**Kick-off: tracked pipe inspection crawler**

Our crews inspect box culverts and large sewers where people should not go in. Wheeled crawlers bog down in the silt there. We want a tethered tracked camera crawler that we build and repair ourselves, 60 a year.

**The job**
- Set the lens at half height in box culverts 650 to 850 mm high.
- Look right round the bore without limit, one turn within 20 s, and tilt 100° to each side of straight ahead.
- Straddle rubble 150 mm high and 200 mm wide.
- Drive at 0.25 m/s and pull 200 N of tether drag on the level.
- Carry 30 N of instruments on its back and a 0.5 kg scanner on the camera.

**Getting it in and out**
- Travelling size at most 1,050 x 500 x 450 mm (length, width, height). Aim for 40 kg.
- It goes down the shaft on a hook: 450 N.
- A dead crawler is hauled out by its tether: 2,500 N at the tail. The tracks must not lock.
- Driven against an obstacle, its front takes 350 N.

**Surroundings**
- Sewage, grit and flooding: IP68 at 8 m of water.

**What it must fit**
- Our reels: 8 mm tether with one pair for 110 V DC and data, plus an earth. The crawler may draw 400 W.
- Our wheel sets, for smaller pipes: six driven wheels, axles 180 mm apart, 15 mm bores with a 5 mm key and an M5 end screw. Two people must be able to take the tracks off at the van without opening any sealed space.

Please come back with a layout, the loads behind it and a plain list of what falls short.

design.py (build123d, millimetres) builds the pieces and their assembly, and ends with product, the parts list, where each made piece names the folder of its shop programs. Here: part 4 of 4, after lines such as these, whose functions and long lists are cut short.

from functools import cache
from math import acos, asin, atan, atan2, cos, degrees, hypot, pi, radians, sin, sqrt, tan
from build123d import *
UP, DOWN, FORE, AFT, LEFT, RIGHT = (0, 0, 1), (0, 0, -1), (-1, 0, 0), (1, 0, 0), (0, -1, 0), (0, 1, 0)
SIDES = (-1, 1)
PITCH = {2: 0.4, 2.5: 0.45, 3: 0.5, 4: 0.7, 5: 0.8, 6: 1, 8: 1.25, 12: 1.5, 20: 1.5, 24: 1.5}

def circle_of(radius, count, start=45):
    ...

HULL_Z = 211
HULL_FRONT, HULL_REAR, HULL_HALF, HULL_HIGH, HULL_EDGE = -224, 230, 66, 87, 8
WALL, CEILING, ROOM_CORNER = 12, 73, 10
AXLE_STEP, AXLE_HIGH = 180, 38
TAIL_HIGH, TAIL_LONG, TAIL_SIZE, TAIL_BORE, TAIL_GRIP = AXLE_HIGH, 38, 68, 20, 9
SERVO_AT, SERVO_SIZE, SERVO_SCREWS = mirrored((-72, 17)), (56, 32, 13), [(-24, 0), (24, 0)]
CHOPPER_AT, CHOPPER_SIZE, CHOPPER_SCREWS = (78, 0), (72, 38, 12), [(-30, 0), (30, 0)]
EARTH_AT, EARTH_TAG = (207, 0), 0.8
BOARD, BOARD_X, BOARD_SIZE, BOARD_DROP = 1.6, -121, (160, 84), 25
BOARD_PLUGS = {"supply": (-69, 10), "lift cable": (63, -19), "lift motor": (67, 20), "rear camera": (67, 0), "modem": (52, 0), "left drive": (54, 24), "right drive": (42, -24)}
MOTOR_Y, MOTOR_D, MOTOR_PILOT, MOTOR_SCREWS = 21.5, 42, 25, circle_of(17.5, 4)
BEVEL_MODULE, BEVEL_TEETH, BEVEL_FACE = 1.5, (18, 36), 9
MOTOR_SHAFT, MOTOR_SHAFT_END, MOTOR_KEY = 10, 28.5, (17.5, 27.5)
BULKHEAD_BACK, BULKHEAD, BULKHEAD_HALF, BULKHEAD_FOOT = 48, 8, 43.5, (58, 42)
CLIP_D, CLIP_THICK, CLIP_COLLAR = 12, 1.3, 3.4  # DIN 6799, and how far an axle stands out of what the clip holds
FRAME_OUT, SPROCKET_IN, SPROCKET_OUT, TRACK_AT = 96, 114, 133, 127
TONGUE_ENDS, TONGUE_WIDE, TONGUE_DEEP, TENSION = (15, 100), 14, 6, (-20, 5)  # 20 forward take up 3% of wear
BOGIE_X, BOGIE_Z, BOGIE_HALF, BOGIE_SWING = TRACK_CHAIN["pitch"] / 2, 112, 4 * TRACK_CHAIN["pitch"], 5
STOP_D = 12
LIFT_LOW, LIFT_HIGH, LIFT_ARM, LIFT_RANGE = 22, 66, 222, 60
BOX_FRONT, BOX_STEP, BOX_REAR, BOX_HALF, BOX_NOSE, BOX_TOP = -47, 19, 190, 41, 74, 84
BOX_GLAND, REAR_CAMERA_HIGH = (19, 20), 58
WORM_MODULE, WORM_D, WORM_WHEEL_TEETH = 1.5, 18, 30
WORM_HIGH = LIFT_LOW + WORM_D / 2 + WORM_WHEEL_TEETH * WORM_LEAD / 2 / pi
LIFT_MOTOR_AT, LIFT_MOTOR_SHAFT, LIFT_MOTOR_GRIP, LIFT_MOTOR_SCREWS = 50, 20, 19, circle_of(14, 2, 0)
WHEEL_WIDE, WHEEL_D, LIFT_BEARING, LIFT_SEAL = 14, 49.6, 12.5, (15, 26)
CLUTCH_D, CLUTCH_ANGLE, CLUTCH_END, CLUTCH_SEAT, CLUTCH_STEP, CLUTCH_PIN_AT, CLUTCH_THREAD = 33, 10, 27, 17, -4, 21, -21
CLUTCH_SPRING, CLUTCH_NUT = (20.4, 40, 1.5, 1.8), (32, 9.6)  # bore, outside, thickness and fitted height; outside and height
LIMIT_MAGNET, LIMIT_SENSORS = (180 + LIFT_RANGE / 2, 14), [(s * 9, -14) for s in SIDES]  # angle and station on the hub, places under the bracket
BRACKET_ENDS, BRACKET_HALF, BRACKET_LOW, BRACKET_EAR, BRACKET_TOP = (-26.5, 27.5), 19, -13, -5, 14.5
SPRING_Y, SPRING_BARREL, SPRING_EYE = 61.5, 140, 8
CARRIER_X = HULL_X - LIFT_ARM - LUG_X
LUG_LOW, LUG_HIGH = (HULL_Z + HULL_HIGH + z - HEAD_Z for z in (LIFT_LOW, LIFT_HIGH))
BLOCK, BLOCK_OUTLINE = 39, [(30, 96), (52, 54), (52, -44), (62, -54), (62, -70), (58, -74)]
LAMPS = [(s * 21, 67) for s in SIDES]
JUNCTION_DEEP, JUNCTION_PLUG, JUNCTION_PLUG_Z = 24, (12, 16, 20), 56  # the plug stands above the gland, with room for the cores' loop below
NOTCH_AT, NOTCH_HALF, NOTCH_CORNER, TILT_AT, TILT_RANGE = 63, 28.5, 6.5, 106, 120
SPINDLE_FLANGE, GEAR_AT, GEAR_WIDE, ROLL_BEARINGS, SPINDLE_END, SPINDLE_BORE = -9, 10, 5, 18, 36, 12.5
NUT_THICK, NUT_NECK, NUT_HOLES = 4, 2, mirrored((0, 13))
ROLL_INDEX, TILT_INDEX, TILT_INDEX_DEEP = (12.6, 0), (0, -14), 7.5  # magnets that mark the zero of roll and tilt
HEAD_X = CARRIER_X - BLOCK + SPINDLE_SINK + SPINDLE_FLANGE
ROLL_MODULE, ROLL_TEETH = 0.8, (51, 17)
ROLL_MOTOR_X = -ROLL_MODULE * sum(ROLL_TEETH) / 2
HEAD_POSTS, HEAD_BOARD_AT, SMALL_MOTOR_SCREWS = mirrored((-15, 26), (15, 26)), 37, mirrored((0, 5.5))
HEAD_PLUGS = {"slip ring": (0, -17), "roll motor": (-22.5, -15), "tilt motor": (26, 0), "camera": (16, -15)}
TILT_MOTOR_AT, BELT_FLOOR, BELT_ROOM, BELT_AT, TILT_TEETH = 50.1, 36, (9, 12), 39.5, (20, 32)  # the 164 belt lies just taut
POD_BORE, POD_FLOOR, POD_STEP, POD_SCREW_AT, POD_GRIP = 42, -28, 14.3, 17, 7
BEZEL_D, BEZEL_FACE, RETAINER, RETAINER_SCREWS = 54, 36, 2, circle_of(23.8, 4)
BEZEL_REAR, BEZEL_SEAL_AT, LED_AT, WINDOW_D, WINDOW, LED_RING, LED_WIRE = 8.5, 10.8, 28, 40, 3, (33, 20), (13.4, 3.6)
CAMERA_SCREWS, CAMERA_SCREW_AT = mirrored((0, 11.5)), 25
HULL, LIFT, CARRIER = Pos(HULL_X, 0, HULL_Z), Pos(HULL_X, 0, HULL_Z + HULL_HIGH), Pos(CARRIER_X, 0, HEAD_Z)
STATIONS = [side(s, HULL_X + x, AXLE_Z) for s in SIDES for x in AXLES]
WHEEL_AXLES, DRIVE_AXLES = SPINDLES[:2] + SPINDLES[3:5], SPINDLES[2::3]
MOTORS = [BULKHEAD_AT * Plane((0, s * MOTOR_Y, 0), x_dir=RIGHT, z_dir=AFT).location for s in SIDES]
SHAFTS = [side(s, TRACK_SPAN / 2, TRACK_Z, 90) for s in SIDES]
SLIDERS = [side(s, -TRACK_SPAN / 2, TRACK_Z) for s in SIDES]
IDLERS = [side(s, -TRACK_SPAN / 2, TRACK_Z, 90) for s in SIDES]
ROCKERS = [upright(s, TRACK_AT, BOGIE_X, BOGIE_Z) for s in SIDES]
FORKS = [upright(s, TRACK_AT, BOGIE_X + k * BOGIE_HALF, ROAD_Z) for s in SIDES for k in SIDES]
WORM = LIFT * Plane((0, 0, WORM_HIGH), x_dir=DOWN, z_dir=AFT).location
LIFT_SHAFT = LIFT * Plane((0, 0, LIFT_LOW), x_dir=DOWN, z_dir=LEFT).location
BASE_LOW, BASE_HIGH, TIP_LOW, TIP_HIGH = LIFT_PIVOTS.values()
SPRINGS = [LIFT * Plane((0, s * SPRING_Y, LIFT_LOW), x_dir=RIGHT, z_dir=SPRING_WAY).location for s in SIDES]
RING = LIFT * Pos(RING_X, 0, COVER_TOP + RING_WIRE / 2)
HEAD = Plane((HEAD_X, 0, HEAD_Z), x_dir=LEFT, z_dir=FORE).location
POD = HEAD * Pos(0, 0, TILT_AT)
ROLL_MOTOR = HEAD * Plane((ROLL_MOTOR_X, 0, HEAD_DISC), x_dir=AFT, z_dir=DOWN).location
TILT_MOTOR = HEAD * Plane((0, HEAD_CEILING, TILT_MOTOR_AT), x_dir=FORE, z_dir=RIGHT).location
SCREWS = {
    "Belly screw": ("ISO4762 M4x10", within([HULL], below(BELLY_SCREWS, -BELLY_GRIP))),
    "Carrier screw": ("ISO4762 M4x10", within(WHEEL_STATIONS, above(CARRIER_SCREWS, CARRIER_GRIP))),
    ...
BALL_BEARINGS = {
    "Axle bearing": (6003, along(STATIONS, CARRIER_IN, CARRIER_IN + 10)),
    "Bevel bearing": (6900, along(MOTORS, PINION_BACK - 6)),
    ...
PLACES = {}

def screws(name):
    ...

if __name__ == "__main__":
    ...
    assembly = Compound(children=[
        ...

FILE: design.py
        *screws("Fork screw"),  # Fork screw
        *screws("Pad screw"),  # Pad screw
        *screws("Gearbox screw"),  # Gearbox screw
        *screws("Bracket screw"),  # Bracket screw
        *screws("Worm cap screw"),  # Worm cap screw
        *screws("Lift motor screw"),  # Lift motor screw
        *screws("Worm set screw"),  # Worm set screw
        *screws("Arm cover screw"),  # Arm cover screw
        *screws("Rear cover screw"),  # Rear cover screw
        *screws("Bridge screw"),  # Bridge screw
        *screws("Junction screw"),  # Junction screw
        *screws("Spindle screw"),  # Spindle screw
        *screws("Guard set screw"),  # Guard set screw
        *screws("Roll motor screw"),  # Roll motor screw
        *screws("Tilt motor screw"),  # Tilt motor screw
        *screws("Tilt clutch screw"),  # Tilt clutch screw
        *screws("Head board screw"),  # Head board screw
        *screws("Head screw"),  # Head screw
        *screws("Fork cover screw"),  # Fork cover screw
        *screws("Bezel screw"),  # Bezel screw
        *screws("Camera screw"),  # Camera screw
        *screws("Retainer screw"),  # Retainer screw
    ])

    def every(*names):
        return [f"{name}-{k + 1}" for name in names for k in range(len(PLACES[name]))]

    def share(k, count, *names):
        """The k-th of so many equal shares of each piece's copies."""
        return [copy for name in names for n in [len(PLACES[name]) // count] for copy in every(name)[k * n:(k + 1) * n]]

    def place(copy):
        name, number = copy.rsplit("-", 1)
        return PLACES[name][int(number) - 1]

    def point(frame, *at):
        return [round(v, 3) for v in (frame * Pos(*at or (0, 0, 0))).position]

    def way(frame, direction=UP):
        return [round(v, 4) + 0.0 for v in (frame * Pos(direction)).position - frame.position]

    def put(names, direction=UP, travel=40):
        """Steps for copies that each come from that direction in their own frame."""
        steps = {}
        for copy in every(names) if isinstance(names, str) else names:
            steps.setdefault(tuple(way(place(copy), direction)), []).append(copy)
        return [{"put": group, "from": list(source), "travel": travel} for source, group in steps.items()]

    def bearing(name, number, direction=UP, travel=40):
        return [{"put": [f"{name} inner-{number}", f"{name} outer-{number}"], "from": way(place(f"{name} inner-{number}"), direction), "travel": travel}]

    def group(name, first, steps):
        return {"group": name, "steps": [{"put": [first]}, *[step for some in steps for step in some]]}

    def bring(name, source, travel):
        return [{"put": [f"@{name}"], "from": list(source), "travel": travel}]

    def wound(*names):  # a chain is laid on open and closed by its joining link, the belt slipped over the plain pulley
        return [{"put": [name], "in_place": "wound"} for name in names]

    def stretched(*names):  # an O-ring stays closed, and is stretched over its spigot
        return [{"put": [name], "in_place": "opened"} for name in names]

    def paired(first, second, how):
        """Joins each copy of the first piece to the copy of the second that has its share."""
        ones, others = every(first), every(second)
        return [[copy, others[k * len(others) // len(ones)], how] for k, copy in enumerate(ones)]

    def hinge(name, on, frame, direction=UP, **more):
        return {"name": name, "type": "hinge", "on": on, "moves": name, "at": point(frame), "axis": way(frame, direction), **more}

    def made(material, finish, *names):
        return {name: {"folder": name.lower().replace(" ", "_"), "material": material, "finish": finish} for name in names}

    def bought(what, material, finish, *names, **more):
        return {name: {"bought": what, "material": material, "finish": finish, **more} for name in names}

    def thread(male, d, z0, z1, x=0, y=0, pitch=None):
        return {"male": male, "d": d, "pitch": pitch or PITCH[d], "from": [x, y, z0], "to": [x, y, z1]}

    def face_threads(size, points, depth):
        return [thread(False, size, 0, -depth, x, y) for x, y in points]

    ALUMINIUM, STAINLESS, STEEL, NBR, POLYMER = "aluminium 6061-T6", "stainless steel 304", "steel C45", "rubber NBR", "acetal (POM)"
    SILVER, BLACK, ORANGE, BRIGHT, DARK = "#d2d0c6 anodised aluminium", "#17171a anodised aluminium", "#e07612 anodised aluminium", "stainless steel", "blackened steel"
    HARD = "#292724 anodised aluminium"
    pieces = {
        **made(ALUMINIUM, SILVER, "Hull", "Belly plate", "Axle carrier", "Motor bulkhead", "Tail block", "Tether sleeve", "Case neck", "Lift gearbox", "Worm bracket",
               "Worm cap", "Lower arm", "Upper arm", "Head carrier", "Junction lid", "Head cap", "Roll hub", "Head fork", "Fork cover", "Camera pod"),
        **made(ALUMINIUM, BLACK, "Hub cap", "Hull clamp", "Skid plate", "Bearing housing", "Trunnion", "Trunnion cap", "Track arm", "Track frame", "Lens bezel", "Lens hood", "Window retainer"),
        **made(ALUMINIUM, ORANGE, "Drop case", "Case lid", "Arm key", "Tension slider", "Tension post", "Bogie rocker", "Bogie fork"),
        **{name: {"folder": "bearing_cover", "material": ALUMINIUM, "finish": finish} for name, finish in (("Case cover", BLACK), ("Idler cover", HARD))},
        **made("aluminium 7075-T6", HARD, "Drive sprocket", "Idler sprocket"),
        **made("aluminium 5052-H32", SILVER, "Arm cover", "Rear cover"),
        **made("stainless steel 420", BRIGHT, "Wheel axle", "Drive axle", "Pinion shaft", "Sprocket shaft", "Idler axle", "Lift shaft", "Roll spindle", "Drive trunnion", "Cable trunnion"),
        **made("stainless steel 303", BRIGHT, "Bogie pin", "Clutch hub", "Roll cone", "Spindle nut"),
        **made(STAINLESS, BRIGHT, "Head guard", "Lifting bridge"),
        **made(STAINLESS, "grey paint", "Pad plate"),  # the paint is its bonding primer
        **made("alloy steel 42CrMo4", "steel", "Lift worm", "Worm sleeve"),
        **made("brass C360", "brass", "Roll gear", "Roll pinion"),
        **made(POLYMER, "black plastic", "Road sprocket", "Chain rail", "Chain shoe"),
        **made("TPU", "#a3b846 plastic", "Track pad"),
        **made(NBR, "black rubber", "Junction gasket"),
        **{name: {"folder": "cover_gasket", "material": NBR, "finish": "black rubber"} for name in ("Case cover gasket", "Idler cover gasket")},
        **made("FR4", "green", "Control board", "Head board"),
        **made("FR4", "white", "LED ring"),
        **{name: {"bought": standard, "material": STAINLESS, "finish": BRIGHT} for name, (standard, _) in SCREWS.items()},
        **{name: {"bought": SCREWS[name][0], "material": STAINLESS, "finish": DARK} for name in ("Trunnion cap screw", "Rocker screw", "Sprocket screw", "Case cover screw", "Idler cover screw")},
        **bought("countersunk sealing screw M6 x 30, with an O-ring under its head", STAINLESS, BRIGHT, "Housing screw", threads=[thread(True, 6, -3.7, -30)]),
        **{name: {"bought": standard, "material": STAINLESS, "finish": BRIGHT} for name, standard in (
            ("Jack nut", "ISO4035 M8"), ("Arm washer", "ISO7089 M8"), ("Bogie stop", f"ISO2338 {STOP_D}x40"), ("Road axle", "ISO2338 12x40"),
            ("Case dowel", "ISO2338 3x10"), ("Bracket dowel", "ISO2338 5x12"), ("Frame dowel", "ISO2338 5x20"), ("Arm dowel", "ISO2338 6x20"))},
        "Axle clip": {"bought": f"DIN6799 {CLIP_D}", "finish": DARK},
        **bought("pull dowel ISO 8735, 6 x 16, with M4 thread", STEEL, "steel", "Bulkhead dowel"),
        **bought("heavy spring pin ISO 8752, 6 x 32", "spring steel", DARK, "Clutch pin"),
        **bought("set screw with dog point ISO 4028, M8 x 40", STAINLESS, BRIGHT, "Shoe screw", threads=[thread(True, 8, 4.3, 40)]),
        **bought("sealing nut M8, with a nylon ring in its face", STAINLESS, BRIGHT, "Shoe nut", threads=[thread(False, 8, 0, 6.5)]),
        **bought("screw plug M8 with sealing ring", STAINLESS, BRIGHT, "Grease plug", threads=[thread(True, 8, 0, -8)]),
        **bought("self-locking shaft nut M20 x 1", STEEL, "zinc steel", "Clutch nut", threads=[thread(False, 20, 0, CLUTCH_NUT[1], pitch=1)]),
        **bought("disc spring DIN 2093 B 40, 2.65 high when free", "spring steel", DARK, "Clutch spring"),
        **bought("disc spring for ball bearings 34.6 x 22.4 x 0.5, 1.2 high when free", "spring steel", DARK, "Roll spring"),
        **bought("disc spring DIN 2093 C 12.5, 0.8 high when free", "spring steel", DARK, "Tilt spring"),
        **bought("two-turn spiral retaining ring for a bore of 32, in the groove of DIN 472", "spring steel", DARK, "Roll retaining ring"),
        **bought("pack of shim rings 16 x 22, made up to 0.3 to 0.9 in steps of 0.01", "spring steel", "steel", "Worm shim"),
        **bought("throated worm wheel, module 1.5, 30 teeth, aluminium bronze, bored to the clutch's cone", "phosphor bronze", "bronze", "Worm wheel"),
        **bought("welded D-ring 6 x 40 x 37, for 150 kg", "stainless steel 316", BRIGHT, "Lifting ring"),
        **{f"{name} {which}": {"bought": f"BEARING {number}"} for name, (number, _) in BALL_BEARINGS.items() for which in ("inner", "outer")},
        **bought("flanged thin-section ball bearing F6700-2RS, 10 x 15 x 4", "bearing steel 100Cr6", "steel", "Tilt bearing inner", "Tilt bearing outer"),
        **bought("flanged ball bearing F6900-ZZ, 10 x 22 x 6", "bearing steel 100Cr6", "steel", "Bevel bearing inner", "Bevel bearing outer"),
        **bought("stainless ball bearing 6902-2RS, 15 x 28 x 7", "stainless steel 420", "steel", "Idler bearing inner", "Idler bearing outer"),
        **bought("angular contact ball bearing 7900, 10 x 22 x 6", "bearing steel 100Cr6", "steel", "Worm bearing inner", "Worm bearing outer"),
        **bought("angular contact ball bearing 71804, 20 x 32 x 7", "bearing steel 100Cr6", "steel", "Roll bearing inner", "Roll bearing outer"),
        **{name: {"bought": f"ORING {size}", "material": NBR} for name, size in (
            ("Carrier seal", "41x2"), ("Nose seal", "41x2"), ("Tail seal", "30x2"), ("Neck seal", "27.5x1.5"), ("Housing seal", "47.5x1.5"),
            ("Spindle seal", "27x2"), ("Head seal", "75x2"), ("Bezel seal", "39.5x1.5"), ("Window seal", "36x1.5"), ("Trunnion seal", "7x1"))},
        **bought("O-ring 340 x 2 NBR", NBR, "black rubber", "Belly seal"),
        **bought("O-ring 224 x 2 NBR", NBR, "black rubber", "Case seal"),
        **bought("O-ring 180 x 2 NBR", NBR, "black rubber", "Gearbox seal"),
        **bought("O-ring 58 x 1.5 NBR", NBR, "black rubber", "Fork seal"),
        **{name: {"bought": f"twin-lip shaft seal {size} NBR, lips back to back with grease between, 3 bar", "material": NBR, "finish": "black rubber"} for name, size in (
            ("Axle seal", "20 x 30 x 7"), ("Sprocket seal", "25 x 35 x 7"), ("Idler seal", "20 x 30 x 7"), ("Lift seal", "15 x 26 x 7"), ("Roll seal", "25 x 35 x 7"))},
        **bought("double-acting rotary seal 10 x 15 x 2.2, PTFE glide ring on an NBR O-ring, 10 bar", NBR, "black rubber", "Tilt seal"),
        **bought("PTFE back-up ring 10 x 15 x 1.25", "PTFE", "white plastic", "Tilt back-up ring"),
        **bought("double-lip shaft seal 20 x 26 x 4 NBR", NBR, "black rubber", "Pinion seal"),
        **{name: {"bought": f"parallel key DIN 6885 A {size}", "material": STEEL, "finish": "steel"} for name, size in (
            ("Motor key", "3x3x10"), ("Pinion key", "5x5x10"), ("Bevel key", "5x5x22"), ("Drop wheel key", "5x5x14"))},
        **{name: {"bought": f"parallel key DIN 6885 A {size}", "material": "stainless steel 316", "finish": BRIGHT} for name, size in (("Axle key", "5x5x8"), ("Sprocket key", "6x6x16"))},
        **{name: {"bought": f"shoulder screw ISO 7379, 8 x {long}, M6", "material": STAINLESS, "finish": BRIGHT, "threads": [thread(True, 6, 0, -9.5)]}
           for name, long in (("Shaft pivot", 16), ("Base pivot", 12), ("Lower pivot", 10), ("Upper pivot", 25))},
        **bought("large washer 4.3 x 12 x 1", STAINLESS, BRIGHT, "Bevel washer"),
        **bought("large washer 5.3 x 18 x 1.5", STAINLESS, BRIGHT, "Hub washer", "Pinion washer", "Idler washer"),
        **bought("large washer 6.4 x 25 x 2", STAINLESS, DARK, "Drop wheel washer", "Sprocket washer", "Bogie pin washer", "Rocker washer"),
        **bought("heavy washer DIN 7349, 8.4 x 21 x 4", STAINLESS, BRIGHT, "Slider washer"),
        **bought("heavy washer DIN 7349, 6.4 x 17 x 3", STAINLESS, BRIGHT, "Shaft washer"),
        **bought("polymer spacer ring 8.2 x 14 x 4", POLYMER, "black plastic", "Spring spacer"),
        **bought("rubber buffer 10 x 10 with M4 stud", NBR, "black rubber", "Lift buffer", threads=[thread(True, 4, 0, -6)]),
        **bought("polymer thrust washer 15 x 30 x 1", POLYMER, "black plastic", "Lift thrust washer"),
        **bought("PTFE thrust washer 10 x 18 x 1", "PTFE", "white plastic", "Tilt thrust washer"),
        **bought("flanged polymer bush 8 x 10 x 7.5", POLYMER, "black plastic", "Lower bush", "Upper bush"),
        **bought("flanged polymer bush 16 x 18 x 10", POLYMER, "black plastic", "Rocker bush"),
        **bought("sprocket 05B-1, 16 teeth, hardened, bore 15 with keyway", STEEL, "steel", "Axle sprocket"),
        **bought("sprocket 06B-1, 13 teeth, hardened, bore 15 with keyway", STEEL, "steel", "Drop pinion"),
        **bought("sprocket 06B-1, 26 teeth, hardened, bore 17 with keyway", STEEL, "steel", "Drop wheel"),
        **bought("roller chain 05B-1, 106 links", STEEL, "steel", "Hull chain", grams=170),
        **bought("roller chain 06B-1, 68 links", STEEL, "steel", "Drop chain", grams=265),
        **bought("stainless roller chain 10B-1, 84 links, with K1 attachments on every third", STAINLESS, "#77756c steel", "Track chain", grams=1550),
        **bought("bevel gear, module 1.5, 36 teeth, case hardened, bore 15 with keyway", "case-hardening steel 16MnCr5", "steel", "Bevel wheel"),
        **bought("bevel gear, module 1.5, 18 teeth, case hardened, bore 10 with keyway, short hub", "case-hardening steel 16MnCr5", "steel", "Bevel pinion"),
        **bought(TRACK_MOTOR := "brushless motor 48 V 150 W, 6000 rpm, with 36:1 gearhead, Hall sensors and encoder", STEEL, DARK, "Track motor", grams=1130, threads=face_threads(4, MOTOR_SCREWS, 9)),
        **bought(TRACK_MOTOR, STEEL, "steel", "Track motor shaft", threads=[thread(False, 4, MOTOR_SHAFT_END, MOTOR_SHAFT_END - 10)]),
        **bought(LIFT_MOTOR := "DC motor 12 V 15 W with 189:1 gearhead and encoder, 25 rpm, 2.5 N m", STEEL, "steel", "Lift motor", grams=380, threads=face_threads(3, LIFT_MOTOR_SCREWS, 6.75)),
        **bought(LIFT_MOTOR, STEEL, "steel", "Lift motor shaft"),
        **bought(HEAD_MOTOR := "DC motor 16 mm, 12 V 2 W, with 500:1 steel planetary gearhead and encoder, 10 rpm, 0.5 N m, 0.75 N m for seconds",
                 STEEL, "steel", "Roll motor", "Tilt motor", grams=40, threads=face_threads(2, SMALL_MOTOR_SCREWS, 4.5)),
        **bought(HEAD_MOTOR, STEEL, "steel", "Roll motor shaft", "Tilt motor shaft"),
        **bought("timing pulley GT2, 20 teeth, bore 3 with flat", ALUMINIUM, "aluminium", "Motor pulley"),
        **bought("timing pulley GT2, 32 teeth, brass, bored to the clutch's cone", "brass C360", "brass", "Tilt pulley"),
        **bought("timing belt 164-2GT, 5 wide", "rubber CR", "black rubber", "Tilt belt"),
        **bought(GAS_SPRING := "stainless gas spring 6/15, stroke 60, 120 N, with eyes", STAINLESS, BRIGHT, "Gas spring", grams=75),
        **bought(GAS_SPRING, STAINLESS, "chrome", "Gas spring rod", grams=35),
        **bought("capsule slip ring 12.4 mm, 8 circuits of 2 A, with video pair", "PC", "black plastic", "Slip ring", "Slip ring rotor", grams=5),
        **bought("half-brick DC converter 110 V to 48 V, 500 W, isolated, with input fuse", ALUMINIUM, "black plastic", "Converter", grams=115),
        **bought("power-line tether modem with two-channel HD video encoder and serial port, 12 V 5 W", ALUMINIUM, "aluminium", "Modem", grams=40),
        **bought("brushless servo drive 48 V, 5 A, 10 A peak, with enable input", ALUMINIUM, "blue plastic", "Servo drive", grams=40),
        **bought("brake chopper with load resistor, holds a 48 V rail under 54 V, 200 W", ALUMINIUM, "aluminium", "Brake chopper", grams=70),
        **bought("zoom camera block 2 MP, 10 x, HD analogue video on one pair, VISCA serial control, 12 V 3 W", "PC", "black plastic", "Zoom camera", grams=60, threads=face_threads(2, CAMERA_SCREWS, 5)),
        **bought("sealed rear camera 2 MP with LED ring, HD analogue video on one pair, 12 V 7 W, M20 x 1.5 with O-ring", STAINLESS, DARK, "Rear camera", grams=70, threads=[thread(True, 20, 0, -24)]),
        **bought("sealed LED flood lamp 12 V 5 W, M24 x 1.5 with O-ring", ALUMINIUM, "chrome", "Flood lamp", grams=18, threads=[thread(True, 24, 0, -10)]),
        **bought("potted Hall switch 3.3 V, with leads", "PC", "black plastic", "Limit switch", "Tilt sensor"),
        **{name: {"bought": f"MAGNET {size}"} for name, size in (("Limit magnet", "4x3"), ("Roll magnet", "3x1"), ("Tilt magnet", "6x3"))},
        **bought("serrated earth ring terminal M4", "brass C260", "tin", "Earth tag"),
        **bought("keyed junction connector, 8 poles, 3 A", "PA6", "white plastic", "Junction plug"),
        **bought("toughened glass ring 40 x 21 x 3", "glass", "clear", "Window"),
        **bought("sapphire window 18 x 2", "glass", "clear", "Lens window", grams=2),
        **bought("fill valve M8 with black cap and sealing ring", "brass C360", "black plastic", "Fill valve", threads=[thread(True, 8, 0, -8)]),
        **bought("sealed keyed socket, 4 poles, 250 V 10 A, M24 x 1.5 with O-ring", STAINLESS, BRIGHT, "Tail socket", grams=75, threads=[thread(True, 24, 0, -12), thread(True, 24, 4, 16)]),
        **bought("sealed keyed plug, 4 poles, 250 V 10 A, with locking ring and O-rings", STAINLESS, BRIGHT, "Tether plug", grams=170, threads=[thread(False, 24, 0, 12.5), thread(True, 20, 46, 57)]),
        **bought("cable sealing grommet 8 x 14 x 14", NBR, "black rubber", "Tether grommet"),
        **bought("close-wound bend spring 13 x 2 x 110", "stainless spring steel 301", "#8a7d70 steel", "Bend spring", grams=48),
        **bought("triangular lifting eye M6", STAINLESS, "#6d6a60 steel", "Sling eye", threads=[thread(True, 6, 0, -12)]),
        **bought("hexagon standoff M3 x 25, male and female", "brass C360", "nickel", "Board standoff", threads=[thread(True, 3, 0, -6), thread(False, 3, BOARD_DROP, BOARD_DROP - 7)]),
        **bought("hexagon standoff M2.5 x 18, male and female", "brass C360", "nickel", "Head standoff", threads=[thread(True, 2.5, 0, -8), thread(False, 2.5, 18, 11)]),
        **{name: {"bought": "GLAND M12", "finish": "nickel"} for name in ("Gearbox gland", "Junction gland")},
    }
    pieces["Roll spindle"]["threads"] = [thread(True, 20, SPINDLE_END - NUT_THICK, SPINDLE_END, pitch=1)]
    pieces["Spindle nut"]["threads"] = [thread(False, 20, 0, NUT_THICK, pitch=1)]
    pieces["Clutch hub"]["threads"] = [thread(True, 20, CLUTCH_THREAD, -WHEEL_WIDE / 2 - 1, pitch=1)]

    bodies, joints, couples, stops, loops, order = {"hull": []}, [], [], [], [], []
    for k, (s, hand) in enumerate(zip(SIDES, ("left", "right"))):
        def own(*names):
            return share(k, 2, *names)

        def one(name):
            return own(name)[0]

        track, rear, slider, bogie = f"{hand} track", f"{hand} rear axle", f"{hand} tension", f"{hand} bogie"
        bodies[track] = own("Sprocket shaft", "Drive sprocket", "Sprocket key", "Sprocket washer", "Sprocket screw", "Sprocket bearing inner", "Drop wheel", "Drop wheel key", "Drop wheel washer", "Drop wheel screw")
        bodies[rear] = own("Drive axle", "Bevel key", "Bevel wheel", "Pinion shaft", "Pinion key", "Drop pinion", "Case bearing inner", "Pinion washer", "Pinion screw")
        bodies[rear] += share(3 * k + 2, 6, "Axle sprocket", "Axle clip", "Axle bearing inner")
        bodies[f"{hand} motor"] = own("Track motor shaft", "Motor key", "Bevel pinion", "Bevel bearing inner", "Bevel washer", "Bevel screw")
        bodies[slider] = own("Tension slider", "Slider washer", "Slider screw", "Jack nut", "Idler axle", "Idler bearing inner", "Idler washer", "Idler screw")
        bodies[f"{hand} jack"] = own("Jack screw")
        bodies[f"{hand} idler"] = own("Idler sprocket", "Idler bearing outer", "Idler seal", "Idler cover", "Idler cover gasket", "Idler cover screw")
        bodies[bogie] = own("Bogie rocker", "Rocker bush", "Bogie fork", "Fork screw", "Road axle")
        across, jack_turns = (0, 0, -s), 360 * TENSION[1] / PITCH[8]
        joints += [
            hinge(track, "hull", SHAFTS[k] * Pos(0, 0, FRAME_OUT), across),
            hinge(rear, "hull", DRIVE_AXLES[k], across),
            hinge(f"{hand} motor", "hull", MOTORS[k]),
            # To set a track, the two slider screws and the jack's nut are slackened first, and the jack also turns out, 20 mm, to push the slider forward
            {"name": slider, "type": "slide", "on": "hull", "moves": slider, "at": point(SLIDERS[k], 50, 0, FRAME_OUT), "axis": AFT, "range": TENSION,
             "after": {f"{hand} jack": jack_turns}, "holds_by": [one("Slider washer"), one("Track frame")]},
            {"name": f"{hand} jack", "type": "screw", "on": slider, "moves": f"{hand} jack", "at": point(place(one("Jack screw"))), "axis": FORE, "pitch": PITCH[8], "range": [0, jack_turns]},
            hinge(f"{hand} idler", slider, IDLERS[k] * Pos(0, 0, TRACK_AT), across),
            hinge(bogie, "hull", ROCKERS[k], range=[-BOGIE_SWING, BOGIE_SWING], holds_by="load")]
        stops += [{"joint": slider, "at": end, "between": [one("Tension slider"), one("Track frame")]} for end in TENSION]
        stops += [{"joint": bogie, "at": end * BOGIE_SWING, "between": [one("Bogie rocker"), pin]} for end, pin in zip(SIDES, own("Bogie stop"))]
        couples += [
            {"follows": rear, "drive": track, "between": [one("Drop pinion"), one("Drop wheel")], "belt": one("Drop chain")},
            {"follows": f"{hand} motor", "drive": rear, "ratio": -s * BEVEL_TEETH[1] / BEVEL_TEETH[0], "between": [one("Bevel pinion"), one("Bevel wheel")]},
            {"follows": f"{hand} idler", "drive": track, "between": [one("Idler sprocket"), one("Drive sprocket")], "belt": one("Track chain")}]
        for n, which in enumerate(("front", "middle")):
            axle, road = f"{hand} {which} axle", f"{hand} road wheel {n + 1}"
            bodies[axle] = share(2 * k + n, 4, "Wheel axle", "Axle key", "Hub cap", "Hub washer", "Hub screw") + share(3 * k + n, 6, "Axle sprocket", "Axle clip", "Axle bearing inner")
            bodies[road] = share(2 * k + n, 4, "Road sprocket")
            joints += [hinge(axle, "hull", WHEEL_AXLES[2 * k + n], across), hinge(road, bogie, FORKS[2 * k + n])]
            couples += [
                {"follows": axle, "drive": rear, "between": [own("Axle sprocket")[n], own("Axle sprocket")[2]], "belt": one("Hull chain")},
                {"follows": road, "drive": track, "between": [bodies[road][0], one("Drive sprocket")], "belt": one("Track chain")}]
        bodies[f"{hand} gas spring"], bodies[f"{hand} gas rod"] = own("Gas spring"), own("Gas spring rod")
        loops.append({"between": [f"{hand} gas rod", "carrier"], "at": point(TIP_HIGH[k], 0, 0, SPRING_Y - BOX_HALF), "axis": RIGHT})

    bodies["lift"] = every("Lift shaft", "Clutch hub", "Clutch pin", "Worm wheel", "Clutch spring", "Clutch nut", "Limit magnet", "Lift bearing inner", "Lower arm", "Lower bush",
                           "Shaft washer", "Shaft pivot") + share(0, 2, "Spring spacer")
    bodies["ring"] = every("Lifting ring")
    bodies["worm"] = every("Lift worm", "Worm sleeve", "Worm set screw", "Worm bearing inner", "Lift motor shaft")
    bodies["upper arms"] = every("Upper arm", "Upper bush", "Arm cover", "Arm cover screw")

    bodies["carrier"] = every("Head carrier", "Lower pivot", "Upper pivot", "Junction lid", "Junction gasket", "Junction screw", "Junction gland", "Junction plug", "Flood lamp", "Head guard",
                              "Guard set screw", "Roll spindle", "Spindle seal", "Spindle screw", "Roll spring", "Roll gear", "Roll cone", "Roll bearing inner", "Spindle nut", "Roll magnet",
                              "Slip ring") + share(1, 2, "Spring spacer", "Fill valve")
    # The slip ring's rotor is turned by its own leads
    bodies["head roll"] = every("Head fork", "Head cap", "Head seal", "Head screw", "Roll seal", "Roll hub", "Roll bearing outer", "Slip ring rotor", "Roll motor", "Roll motor screw", "Head standoff", "Head board",
                           "Head board screw", "Tilt motor", "Tilt motor screw", "Tilt belt", "Tilt seal", "Tilt back-up ring", "Tilt bearing outer", "Tilt sensor",
                           "Roll retaining ring", "Fork cover", "Fork seal", "Fork cover screw")
    bodies["roll motor"] = every("Roll motor shaft", "Roll pinion")
    bodies["tilt motor"] = every("Tilt motor shaft", "Motor pulley")
    bodies["tilt"] = every("Camera pod", "Drive trunnion", "Cable trunnion", "Tilt bearing inner", "Tilt thrust washer", "Tilt pulley", "Lens bezel", "Bezel seal", "Bezel screw", "Zoom camera", "Camera screw",
                           "Trunnion seal", "Tilt spring", "Tilt clutch screw", "Tilt magnet", "LED ring", "Window seal", "Window", "Lens hood", "Lens window", "Window retainer", "Retainer screw")
    joints += [
        hinge("lift", "hull", LIFT_SHAFT, DOWN, range=[0, LIFT_RANGE]),  # when the clutch slips, the upper arms stop on the lower ones 1.5 degrees further up
        hinge("ring", "hull", RING, LEFT, range=[0, 95], slack=True, holds_by="hand"),
        hinge("worm", "hull", WORM),
        hinge("upper arms", "hull", LIFT * Pos(0, 0, LIFT_HIGH), RIGHT),
        hinge("carrier", "lift", LIFT * Pos(-LIFT_ARM, 0, LIFT_LOW), RIGHT),
        hinge("head roll", "carrier", HEAD * Pos(0, 0, ROLL_BEARINGS + 7)),
        hinge("roll motor", "head roll", ROLL_MOTOR, DOWN),
        hinge("tilt", "head roll", POD, RIGHT, range=[-TILT_RANGE, TILT_RANGE]),
        hinge("tilt motor", "head roll", TILT_MOTOR)]
    for spring, hand in zip(SPRINGS, ("left", "right")):
        joints += [hinge(f"{hand} gas spring", "lift", spring, AFT),
                   {"name": f"{hand} gas rod", "type": "slide", "on": f"{hand} gas spring", "moves": f"{hand} gas rod", "at": point(spring, 0, 0, SPRING_BARREL), "axis": way(spring)}]
    stops.append({"joint": "lift", "at": 0, "between": ["Lower arm-1", "Lift buffer-1"]})
    loops.append({"between": ["upper arms", "carrier"], "at": point(LIFT, -LIFT_ARM, 0, LIFT_HIGH), "axis": RIGHT})
    couples += [
        {"follows": "worm", "drive": "lift", "ratio": -WORM_WHEEL_TEETH, "between": ["Lift worm-1", "Worm wheel-1"]},
        {"follows": "roll motor", "drive": "head roll", "ratio": ROLL_TEETH[0] / ROLL_TEETH[1], "between": ["Roll pinion-1", "Roll gear-1"]},
        {"follows": "tilt motor", "drive": "tilt", "between": ["Motor pulley-1", "Tilt pulley-1"], "belt": "Tilt belt-1"}]

    # Lip seals, polymer bushes and the spring pin are sold oversize for their bores, but drawn at their nominal sizes
    joins = [join for pair in (
        ("Axle bearing outer", "Axle carrier"), ("Axle seal", "Axle carrier"), ("Axle key", "Wheel axle"), ("Case bearing outer", "Drop case"), ("Pinion seal", "Case lid"),
        ("Sprocket bearing outer", "Bearing housing"), ("Sprocket bearing inner", "Sprocket shaft"), ("Sprocket seal", "Bearing housing"), ("Idler bearing outer", "Idler sprocket"),
        ("Idler axle", "Tension slider"), ("Bogie stop", "Track frame"), ("Rocker bush", "Bogie rocker"), ("Road axle", "Bogie fork"), ("Worm bearing outer", "Worm bracket"),
        ("Worm bearing inner", "Lift worm"), ("Lift bearing outer", "Lift gearbox"), ("Lift bearing inner", "Lift shaft"), ("Lift seal", "Lift gearbox"), ("Lower bush", "Lower arm"),
        ("Roll cone", "Roll spindle"), ("Roll bearing outer", "Roll hub"), ("Roll seal", "Head cap"), ("Idler seal", "Idler sprocket"), ("Bevel bearing outer", "Motor bulkhead"),
        ("Frame dowel", "Track frame"), ("Arm dowel", "Track frame"), ("Tilt bearing outer", "Head fork"), ("Tilt seal", "Head fork"), ("Drive trunnion", "Camera pod"), ("Cable trunnion", "Camera pod"),
        ("Tether grommet", "Tether sleeve"), ("Bulkhead dowel", "Hull"), ("Case dowel", "Drop case"), ("Bracket dowel", "Lift gearbox"), ("Clutch pin", "Clutch hub"))
        for join in paired(*pair, "press")]
    joins += [[bush, f"Upper arm-{k % 2 + 1}", "press"] for k, bush in enumerate(every("Upper bush"))]
    joins += paired("Track pad", "Pad plate", "overmould")
    joins += [join for pair in (
        ("Slip ring", "Roll spindle"), ("LED ring", "Lens bezel"), ("Bend spring", "Tether sleeve"), ("Roll pinion", "Roll motor shaft"), ("Motor pulley", "Tilt motor shaft"),
        ("Limit magnet", "Clutch hub"), ("Limit switch", "Worm bracket"), ("Junction plug", "Head carrier"), ("Roll magnet", "Spindle nut"), ("Tilt magnet", "Camera pod"),
        ("Tilt sensor", "Head fork"), ("Lens hood", "Window"), ("Lens window", "Lens hood"))
        for join in paired(*pair, "glue")]

    # Lift gearbox and hull
    order += [
        group("lift motor", "Worm sleeve-1", [
            [{"put": every("Lift motor", "Lift motor shaft"), "from": AFT, "travel": 40}], put("Worm set screw"), put("Worm cap", DOWN), put("Lift motor screw")]),
        group("worm drive", "Worm bracket-1", [
            bearing("Worm bearing", 1, travel=70), put("Lift worm", travel=70), bearing("Worm bearing", 2), put("Worm shim"),
            bring("lift motor", AFT, 40), put("Worm cap screw", travel=70), put("Limit switch")]),
        group("clutch", "Clutch hub-1", [put("Limit magnet"), put("Worm wheel", DOWN), put("Clutch spring"), put("Clutch nut")]),
        group("gearbox", "Lift gearbox-1", [
            put("Bracket dowel", travel=70), bring("worm drive", DOWN, 90), put("Bracket screw", travel=70), bring("clutch", DOWN, 60), put("Lift shaft", travel=110), put("Clutch pin", travel=50),
            bearing("Lift bearing", 1), bearing("Lift bearing", 2), put("Lift seal"), put("Gearbox gland"), put("Rear camera"), put("Gearbox seal", DOWN)]),
        {"put": ["Hull-1"]}, *bring("gearbox", UP, 40),
        *[step for name in ("Gearbox screw", "Chain rail", "Rail screw", "Brake chopper", "Chopper screw") for step in put(name, travel=110)]]
    for n in range(6):
        wheel = n - n // 3
        axle, keys = (f"Drive axle-{n // 3 + 1}", share(n // 3, 2, "Bevel key")) if n % 3 == 2 else (f"Wheel axle-{wheel + 1}", share(wheel, 4, "Axle key"))
        order += [
            group(f"axle {n + 1}", f"Axle carrier-{n + 1}", [
                put([f"Axle seal-{n + 1}"], DOWN), bearing("Axle bearing", 2 * n + 2, DOWN), bearing("Axle bearing", 2 * n + 1, DOWN), put([axle], travel=70), put(keys),
                stretched(f"Carrier seal-{n + 1}")]),
            *bring(f"axle {n + 1}", way(STATIONS[n]), 50)]
        joins += [[inner, axle, "press"] for inner in share(n, 6, "Axle bearing inner")]
    order += [*put("Carrier screw"), *stretched(*every("Nose seal")), *put("Case neck", travel=90), *put("Neck screw"), *stretched(*every("Neck seal"))]
    for name, inboard in (("Axle sprocket", 32), ("Bevel wheel", 22)):
        order += [{"put": share(k, 2, name), "path": [[0, -s * inboard, 0], [0, 0, -80]]} for k, s in enumerate(SIDES)]
    order += [
        *put("Axle clip", FORE, 60), *wound(*every("Hull chain")),
        group("motors", "Motor bulkhead-1", [
            bearing("Bevel bearing", 1), bearing("Bevel bearing", 2), *[[{"put": share(k, 2, "Track motor", "Track motor shaft"), "from": FORE, "travel": 50}] for k in range(2)],
            put("Motor screw"), put("Motor key", travel=8), put("Bevel pinion", DOWN), put("Bevel washer"), put("Bevel screw")]),
        {"put": ["@motors"], "path": [[-14, 0, 0], [0, 0, -90]]}, *put("Bulkhead dowel", DOWN, 100), *put("Bulkhead screw", travel=100),
        *[step for name in ("Earth tag", "Earth screw", "Converter", "Modem", "Servo drive", "Module screw", "Board standoff", "Control board", "Board screw") for step in put(name, travel=90)],
        group("tail", "Tail block-1", [put("Tail seal", DOWN), put("Tail socket"), put(["Fill valve-1"])]), *bring("tail", AFT, 40), *put("Tail screw", travel=60),
        group("belly", "Belly plate-1", [put("Belly seal")]), *bring("belly", DOWN, 30), *put("Belly screw"),
        *put("Hub cap"), *put("Hub washer"), *put("Hub screw")]

    # Head and lift
    order += [
        group("window", "Lens hood-1", [put("Window"), put("Lens window")]),
        group("lens", "Lens bezel-1", [
            put("Zoom camera", DOWN), put("Camera screw"), put("LED ring"), put("Window seal"), bring("window", FORE, 30), put("Window retainer"), put("Retainer screw"), stretched("Bezel seal-1")]),
        group("pod", "Camera pod-1", [put("Tilt magnet", travel=70), put("Tilt thrust washer")]),
        *[group(name.lower(), f"{name}-1", [stretched(seal)]) for name, seal in zip(("Drive trunnion", "Cable trunnion"), every("Trunnion seal"))],
        group("fork", "Head fork-1", [
            put("Tilt sensor", travel=70), [{"put": every("Tilt motor", "Tilt motor shaft"), "path": [[0, 0, -10], [70, 0, 0]]}], put("Tilt motor screw"), put("Motor pulley"),
            put("Tilt seal"), put("Tilt back-up ring"), bearing("Tilt bearing", 1), bearing("Tilt bearing", 2), bring("pod", FORE, 100),
            bring("drive trunnion", UP, 40), bring("cable trunnion", DOWN, 40), put("Tilt pulley"), put("Tilt spring"), put("Tilt clutch screw"), wound("Tilt belt-1"),
            put("Fork seal"), put("Fork cover"), put("Fork cover screw"), bring("lens", FORE, 90), put("Bezel screw")]),
        group("roll cap", "Head cap-1", [put("Roll seal"), stretched("Head seal-1")]),
        group("roll hub", "Roll hub-1", [
            bearing("Roll bearing", 1), bearing("Roll bearing", 2), wound("Roll retaining ring-1"),  # a spiral ring is wound into its groove
            [{"put": every("Roll motor", "Roll motor shaft"), "from": FORE, "travel": 40}], put("Roll motor screw"), put("Roll pinion", DOWN)]),
        group("roll clutch", "Roll cone-1", [put("Roll gear", DOWN)]),
        group("head", "Roll spindle-1", [
            stretched("Spindle seal-1"), [{"put": every("Slip ring", "Slip ring rotor"), "from": FORE, "travel": 50}], bring("roll cap", FORE, 50),
            put("Roll spring", DOWN), bring("roll clutch", FORE, 50), bring("roll hub", FORE, 50),
            put("Spindle nut"), put("Roll magnet"), put("Head standoff"), put("Head board"), put("Head board screw"), bring("fork", FORE, 70), put("Head screw")]),
        group("carrier", "Head carrier-1", [
            put("Flood lamp"), bring("head", FORE, 40), put("Spindle screw", travel=60), put("Junction plug", AFT, 60), put("Junction gasket"), put("Junction lid"), put("Junction screw"), put("Junction gland"),
            put(["Fill valve-2"]), put("Head guard", FORE, 220), put("Guard set screw")]),
        *put("Lift buffer"), *put("Lift thrust washer")]
    for k, s in enumerate(SIDES):
        order += [group(f"lower arm {k + 1}", f"Lower arm-{k + 1}", [put(share(k, 2, "Lower bush"), DOWN)]), *bring(f"lower arm {k + 1}", (0, s, 0), 40)]
    order += [*put("Shaft washer"), *bring("carrier", FORE, 60), *put("Lower pivot")]
    for k, s in enumerate(SIDES):
        order += [group(f"upper arm {k + 1}", f"Upper arm-{k + 1}", [put(every("Upper bush")[k::2], DOWN)]), *bring(f"upper arm {k + 1}", (0, s, 0), 40)]
    order += [
        *put("Arm cover", travel=50), *put("Arm cover screw"), *put("Base pivot"), *put("Spring spacer"),
        *[{"put": share(k, 2, "Gas spring", "Gas spring rod"), "from": [0, s, 0], "travel": 40} for k, s in enumerate(SIDES)], *put("Shaft pivot"), *put("Upper pivot", travel=50),
        *put("Rear cover", travel=90), *put("Rear cover screw"), *put("Lifting ring"), *put("Lifting bridge"), *put("Bridge screw"),
        *put("Trunnion"), *put("Trunnion screw", travel=90), *put("Sling eye"), *put("Hull clamp", RIGHT), *put("Clamp screw"), *put("Skid plate", DOWN), *put("Skid screw")]

    # Track units
    for k, (s, hand) in enumerate(zip(SIDES, ("left", "right"))):
        def fit(name, direction=UP, travel=40):
            return put(share(k, 2, name), direction, travel)

        out, number, inboard = (0, s, 0), k + 1, (0, -s, 0)
        pads = share(k, 2, "Track pad")
        order += [group(pad, plate, [put([pad], travel=20)]) for pad, plate in zip(pads, share(k, 2, "Pad plate"))]  # each pad is moulded over its plate
        pad_screws = [{"put": [copy], "path": [[12 * v for v in way(place(copy))], [0, 30 * flank, 0]]}
                      for copy, flank in zip(share(k, 2, "Pad screw"), SIDES[::-1] * len(pads))]
        order += [
            group(f"{hand} housing", f"Bearing housing-{number}", [
                fit("Sprocket seal", DOWN), bearing("Sprocket bearing", 2 * k + 2, DOWN), bearing("Sprocket bearing", 2 * k + 1, DOWN), fit("Sprocket shaft", travel=70),
                fit("Drop wheel key"), fit("Sprocket key")]),
            group(f"{hand} pinion", f"Pinion shaft-{number}", [fit("Pinion key"), fit("Drop pinion")]),
            group(f"{hand} lid", f"Case lid-{number}", [fit("Pinion seal")]),
            group(f"{hand} jack", f"Jack screw-{number}", [fit("Jack nut", DOWN)]),
            group(f"{hand} slider", f"Tension slider-{number}", [fit("Idler axle"), bring(f"{hand} jack", AFT, 50)]),
            group(f"{hand} idler", f"Idler sprocket-{number}", [fit("Idler seal", DOWN), bearing("Idler bearing", 2 * k + 1), bearing("Idler bearing", 2 * k + 2)]),
            group(f"{hand} bogie", f"Bogie rocker-{number}", [
                fit("Rocker bush", DOWN), fit("Bogie fork", LEFT), fit("Fork screw"), fit("Road sprocket", AFT, 70), fit("Road axle", travel=50)]),
            group(f"{hand} tread", f"Drive sprocket-{number}", [  # on a bench jig, where the driver reaches every pad's screws
                bring(f"{hand} idler", out, 40), wound(f"Track chain-{number}"), *[bring(pad, way(place(pad)), 20) for pad in pads], pad_screws,
                [{"put": [f"@{hand} bogie"], "path": [[0, 0, 13], [0, s * 60, 0]]}]]),
            group(f"{hand} track", f"Track frame-{number}", [
                fit("Bogie stop", travel=50), fit("Frame dowel", DOWN), fit("Arm dowel", DOWN),
                bring(f"{hand} housing", out, 50), stretched(f"Housing seal-{number}"), fit("Drop case", DOWN, 50), fit("Housing screw", travel=60),
                fit("Drop wheel", DOWN), fit("Drop wheel washer"), fit("Drop wheel screw"), bearing("Case bearing", number),
                bring(f"{hand} pinion", inboard, 50), fit("Pinion washer"), fit("Pinion screw"), fit("Case cover gasket"), fit("Case cover"), fit("Case cover screw"),
                wound(f"Drop chain-{number}"), [{"put": [f"Chain shoe-{number}"], "from": inboard, "travel": 30}], fit("Shoe screw"), fit("Shoe nut"), fit("Grease plug"),
                fit("Case dowel", DOWN), fit("Case seal", DOWN), bring(f"{hand} lid", inboard, 40), fit("Case screw"),
                fit("Tension post"), fit("Post screw"), bring(f"{hand} slider", out, 40), fit("Slider washer"), fit("Slider screw"), fit("Bogie pin"), fit("Bogie pin washer"), fit("Bogie pin screw"),
                bring(f"{hand} tread", out, 60), fit("Sprocket washer"), fit("Sprocket screw"), fit("Rocker washer"), fit("Rocker screw"),
                fit("Idler washer"), fit("Idler screw"), fit("Idler cover gasket"), fit("Idler cover"), fit("Idler cover screw"),
                [{"put": [f"Track arm-{number}"], "from": inboard, "travel": 40}], fit("Arm washer"), fit("Arm screw"), fit("Arm key"), fit("Arm key screw")]),
            *bring(f"{hand} track", out, 90), *fit("Case set screw"), *fit("Trunnion cap"), *fit("Trunnion cap screw")]
    order += [group("tether", "Tether plug-1", [put("Tether sleeve"), put("Tether grommet"), put("Bend spring")]), *bring("tether", AFT, 40)]

    def run(body, frame, radius, *corners):
        """Points along straights from corner to corner, with bends of that radius."""
        corners = [Vector(*corner) for corner in corners]
        ways = [(b - a).normalized() for a, b in zip(corners, corners[1:])]
        marks = [(corners[0], ways[0])]
        for corner, u, v in zip(corners[1:], ways, ways[1:]):
            back = radius * tan(radians(u.get_angle(v)) / 2)
            marks += [(corner - u * back, u), (corner + v * back, v)]
        marks.append((corners[-1], ways[-1]))
        return [[body, point(frame, *at), way(frame, tuple(heading))] for k, (at, heading) in enumerate(marks) if k == 0 or (at - marks[k - 1][0]).length > 0.5]

    def cable(d, body, frame, *corners, finish="black rubber", bend=3.2):
        return {"d": d, "finish": finish, "through": run(body, frame, bend * d, *corners)}

    def pair(d, body, frame, apart, *corners):
        """A red and a black lead side by side."""
        return [cable(d, body, frame, *[Vector(*corner) + Vector(*apart) * (s / 2) for corner in corners], finish=f"{colour} rubber") for s, colour in zip(SIDES, ("red", "black"))]

    def plug(name, low):
        """A lead's first corners in the hull: from its plug on the control board down to that height."""
        x, y = BOARD_PLUGS[name]
        return [(BOARD_X + x, -y, CEILING - BOARD_DROP - BOARD - 7), (BOARD_X + x, -y, low)]

    def head_plug(name, high):
        return [(*HEAD_PLUGS[name], HEAD_BOARD_AT + BOARD + 5), (*HEAD_PLUGS[name], high)]

    # Supply
    #   110 V DC, 5 A: from the surface unit by the tether, whose pair carries the data too. The stop button there cuts it, and with it every drive.
    #   48 V, 10 A: from the fused converter to both servo drives and to the control board. The brake chopper, which this rail feeds itself,
    #     turns what the motors give back into heat in the hull, also when the dead crawler is hauled out at 0.5 m/s (150 W).
    #   12 V, 5 A: on the control board. Very fast fuses: head board 1.5 A, flood lamps 1.25 A, rear camera 1 A, modem 1 A; the lift's bridge has its own limit.
    #     While a fuse opens, a capacitor behind a diode feeds controller and modem. 3.3 V, 0.3 A: on each board, for logic and encoders.
    #   Earth: the tether's third core, to a screw of its own in the hull.
    # Loads
    #   Track motors with Hall sensors and encoders: a 10 A servo drive each, 4.5 A at peak torque; enabled and commanded by the control board, which stops them 0.5 s after the link fails and holds both together to 300 W.
    #   Lift motor and encoder: the control board's bridge, limited to 1.5 A and live only while the lift's button is held; two Hall switches on its inputs mark the last degrees at each end, where it creeps on by the encoder.
    #     Their magnet is on the clutch's hub, so the lift finds its zero again after a slip.
    #   Flood lamps: that board's switch, by two cores of their own in the lift cable. Attitude and hull pressure: sensors on that board. Head pressure: a sensor on the head board.
    #   Roll and tilt motors with encoders, zoom camera and LED ring: the head board, behind the slip ring; each motor is limited to 0.27 A. No brakes and no fans.
    #   Zero of roll: a Hall switch on the head board, over the magnet in the spindle's nut. Zero of tilt: the tilt sensor in the fork, behind the magnet in the pod.
    #     Both magnets lie beyond the clutches, so each axis finds its zero again after a slip.
    #   Each camera's video goes on one pair to an input of the modem's encoder. Zoom and focus: from the modem's serial port by the control board, the CAN bus and the head board's serial line.
    socket, motor_back, module = HULL_REAR + TAIL_LONG - 12, AXLE_STEP - BULKHEAD_BACK - 146, CEILING - 13
    gland_y, gland_z, way_up = BOX_GLAND[0], HULL_HIGH + BOX_GLAND[1], -18
    # One loose turn lies flat under the arm cover. It pays out the 80 mm that the raised lift asks for, and closes to a radius of 23; here it keeps its size
    service_loop = [["lift", point(LIFT, x - 140, y, 16 + 4.5 * k), way(LIFT, (-y / 36, x / 36, 0))] for k, (x, y) in enumerate((circle_of(36, 4, 90) * 2)[:5])]
    jacket, (plug_low, plug_top) = -5, (JUNCTION_PLUG_Z + s * JUNCTION_PLUG[2] / 2 for s in SIDES)
    tilt_loop = [*head_plug("tilt motor", 50), (26, 22, 50), (12, 22, 50), (12, 8, 55.5), (32, 8, 55.5)]
    sling = [(-105, -82, 101), (-107, -94, 102), (-150, -82, 126), (-240, -76, 116), (-208, -75, 166), (-160, -74, 174), (-77, -70, 102), (-75, -82, 101)]
    # A cable of several cores is drawn as one, or as a red and a black lead, and without its plug
    cables = [
        # Tether, its pair from the tail socket to converter and modem, and its earth
        cable(8, "hull", HULL, (HULL_REAR + 99, 0, TAIL_HIGH), (545, 0, TAIL_HIGH), (775, 0, -125), (980, 0, 4 - HULL_Z), (1040, 0, 4 - HULL_Z), finish="#e3cf1e rubber", bend=30),
        cable(4, "hull", HULL, (socket, 2, TAIL_HIGH), (200, 2, TAIL_HIGH), (165, 2, 8), (-28, 2, 8), (-28, 2, 54), (-150, 2, 54), (-156, 2, module), finish="red rubber"),
        cable(2, "hull", HULL, (socket, -3, TAIL_HIGH), (200, -3, TAIL_HIGH), (165, -3, 8), (-28, -3, 8), (-28, -3, 54), (-105, -3, 54), (-118, -3, module), finish="blue rubber"),
        cable(2, "hull", HULL, (socket, 0, TAIL_HIGH + 5), *[(EARTH_AT[0], y, z) for y, z in ((0, TAIL_HIGH + 5), (24, TAIL_HIGH + 5), (24, CEILING - 2.1), (14, CEILING - 2.1))], finish="#9fc21b rubber"),
        # Brake chopper to the left servo drive's supply
        *pair(2, "hull", HULL, (0, 2.2, 0), (SERVO_AT[0][0] + SERVO_SIZE[0] / 2, -13, 66), (CHOPPER_AT[0] - CHOPPER_SIZE[0] / 2, -13, 66)),
        # Control board to converter, modem, lift motor and rear camera
        cable(3, "hull", HULL, *plug("supply", 26), (-210, -10, 26), (-210, -10, 66), (-200, -10, 66), finish="red rubber"),
        cable(2, "hull", HULL, *plug("modem", 26), (-36, -8, 26), (-36, -8, 54), (-105, -8, 54), (-118, -8, module), finish="blue rubber"),
        cable(3, "hull", HULL, *plug("lift motor", 24), (way_up, -17, 24), (way_up - 12, -17, 60), (way_up - 12, -24, 88), (18, -24, 88), (45, -12, 97), (158, -12, 97),
              (158, -12, HULL_HIGH + WORM_HIGH - 5), (LIFT_MOTOR_AT + 95, -12, HULL_HIGH + WORM_HIGH - 5)),
        cable(3, "hull", HULL, *plug("rear camera", 22), (-21, 8, 22), (-21, 8, 80), (20, 8, 80), (40, 8, 97), (154, 6, 97), (154, 0, HULL_HIGH + REAR_CAMERA_HIGH),
              (BOX_REAR - 24, 0, HULL_HIGH + REAR_CAMERA_HIGH), finish="blue rubber"),
        # Lift cable, from the control board through both glands; its jacket ends behind the second, and its cores make a loose loop to the junction plug
        {"d": 6, "finish": "black rubber", "through": [
            *run("hull", HULL, 19, *plug("lift cable", 19), (-19.5, gland_y, 19), (-19.5, gland_y, gland_z), (BOX_FRONT - 24, gland_y, gland_z)),
            *service_loop,
            *run("carrier", CARRIER, 19, (30, 0, LUG_LOW), (jacket, 0, LUG_LOW))]},
        *pair(1.5, "carrier", CARRIER, (0, 1.7, 0), (jacket, 0, LUG_LOW), (-20, 0, LUG_LOW), (-20, 5, 14), (-7, 9, 14), (-7, 9, 38), (-18, 3, 38), (-18, 3, plug_low)),
        # Both sides of the slip ring
        *pair(2, "carrier", CARRIER, (0, 2.2, 0), (-20, 0, plug_top), (-20, 0, 75.5), (-5, 0, 75.5), (-5, 0, 52), (-6, -9, 40), (-6, -9, 22), (-12, 0, 0), (HEAD_X - CARRIER_X - 2, 0, 0)),
        *pair(1.5, "head roll", HEAD, (1.7, 0, 0), (0, -3, 29), (0, -3, 36.5), (0, -7, 40.5), (0, -7, 53), *head_plug("slip ring", 53)[::-1]),
        # Head board to both motors, the tilt sensor and the camera, and on to the LED ring. The fork's leads have a loop, and are plugged in while it stands 65 off
        *pair(1.5, "head roll", HEAD, (1.6, 0.5, 0), *head_plug("roll motor", 55), (ROLL_MOTOR_X + 2.4, -7.6, 55)),
        *pair(1.5, "head roll", HEAD, (1.1, 1.1, 1.1), *tilt_loop, (32, -2.5, 55.5), (5.8, -2.5, 55.5)),
        *pair(1, "head roll", HEAD, (0.75, 0.75, 0.75), *[(x, y - 2.6, z + 2.6 * (k > 0)) for k, (x, y, z) in enumerate(tilt_loop)], (32, TILT_INDEX[1], 58.1), (2, TILT_INDEX[1], 58.5)),
        *[{"d": 1.8, "finish": finish, "through": [  # power and signals twist together in the hollow trunnion; their crimped contacts pass it singly, and then snap into the plug
            *run("head roll", HEAD * Pos(x, 0, x), 5.5, *head_plug("camera", 56), (HEAD_PLUGS["camera"][0], -28, 56), (-16, -28, 56), (-16, -21, 47), (0, -21, TILT_MOTOR_AT),
                 (0, -41.5, TILT_MOTOR_AT), (0, -41.5, TILT_AT), (0, -36, TILT_AT)),
            *run("tilt", POD * Pos(x, 0, x), 5.5, (0, -POD_BORE / 2, 0), (0, -14, 0))]} for x, finish in ((-0.95, "red rubber"), (0.95, "black rubber"))],
        *pair(1, "tilt", POD, (0, 1.4, 0), (13, LED_WIRE[1], -4), (*LED_WIRE, 3), (*LED_WIRE, LED_AT)),
        # Steel lowering sling
        {"d": 2.5, "finish": "stainless steel", "through": [*run("hull", HULL, 10, *sling[:3])[:-1], *run("hull", HULL, 22, *sling[1:-1])[1:-1], *run("hull", HULL, 10, *sling[-3:])[1:]]}]
    for s, hand, (x, y) in zip(SIDES, ("left", "right"), SERVO_AT):  # each servo drive to converter, motor and control board
        edge = x + SERVO_SIZE[0] / 2
        cables += [
            cable(3, "hull", HULL, (-156, y, module), (-149, y, 53), (x - 27, y, 53), (x - 20, y, module), finish="red rubber"),
            cable(4, "hull", HULL, (edge, s * 29, 66), (edge + 8, s * 29, 66), (motor_back - 8, s * 29, 48), (motor_back, s * 29, 48), finish="orange rubber"),
            cable(2, "hull", HULL, *plug(f"{hand} drive", 30), (edge + 7, s * 24, 30), (edge + 7, s * 24, 66), (edge, s * 24, 66), finish="grey rubber")]
    for (x, y), signal in zip(LIMIT_SENSORS, (7, 8)):  # each Hall switch to its three pins on the control board
        high = HULL_HIGH + WORM_HIGH + BRACKET_LOW - 0.8
        for shift, pin, colour in ((-1.3, 3, "red"), (0, 9, "black"), (1.3, signal, "white")):
            start = [(u, v - 2.5 * (pin - 5), z) for u, v, z in plug("lift motor", 28)]
            rise = [(way_up - 7, -21, 28), (way_up - 7, -21, 64), (2.8 * x, -20, 78), (2.8 * x, -20, high - 8), (x, -20, high), (x, y - 2, high)]
            cables.append(cable(1, "hull", HULL, *start, *[(u + shift, v, z) for u, v, z in rise], finish=f"{colour} rubber"))
    for y, z in LAMPS:  # junction plug to the flood lamps
        cables += pair(1.2, "carrier", CARRIER, (1, 0, 1), (-14, y / 4, plug_top), (-14, y / 4, z + 6), (-19, y * 0.57, z + 2), (10 - BLOCK, y * 0.57, z + 2))

    product = {
        "name": "Tracked pipe inspection crawler",
        "yearly": 60,
        "pieces": pieces,
        "bodies": bodies,
        "joins": joins,
        "joints": joints,
        "stops": stops,
        "loops": loops,
        "couples": couples,
        # It runs on its pads: each drive sprocket rolls along its chain, not on the floor
        "rolls": {"along": FORE, "wheels": [["left track", "Drive sprocket-1"], ["right track", "Drive sprocket-2"]]},
        "drives": [
            *[{"joint": f"{hand} track", "by": share(k, 2, "Track motor", "Track motor shaft"), "rated": 12, "peak": 25, "speed": 250} for k, hand in enumerate(("left", "right"))],
            {"joint": "lift", "by": every("Lift motor", "Lift motor shaft"), "rated": 20, "peak": 30, "speed": 5},
            {"joint": "head roll", "by": every("Roll motor", "Roll motor shaft"), "rated": 0.8, "peak": 1.2, "speed": 20},
            {"joint": "tilt", "by": every("Tilt motor", "Tilt motor shaft"), "rated": 0.4, "peak": 0.6, "speed": 24}],
        "tools": [{"on": "Camera pod-1", "at": point(POD, 0, 0, BEZEL_FACE), "payload_kg": 0.5}],
        "carries": [{"on": ["Rear cover-1"], "newtons": 30}],
        "cables": cables,
        "order": order,
        "show": [
            {"move": {"roll": 250}, "seconds": 1.5}, {"light": True, "seconds": 0.3}, {"move": {"lift": LIFT_RANGE}, "seconds": 1.5},
            {"move": {"tilt": 90}, "seconds": 0.8}, {"move": {"head roll": 360}, "seconds": 2, "steady": True}, {"move": {"tilt": 0, "lift": 0, "roll": 0}, "seconds": 1.5}],
        "spec": {
            "grams": 40000, "volts": 110, "watts": 400, "ip": 68,
            "loads": [  # hanging on the hook, pulled back by the tether, and driven against an obstacle
                {"on": "Lifting bridge-1", "newtons": 450, "way": UP}, {"on": "Tether plug-1", "newtons": 2500, "way": AFT}, {"on": "Head guard-1", "newtons": 350, "way": AFT}]},
    }
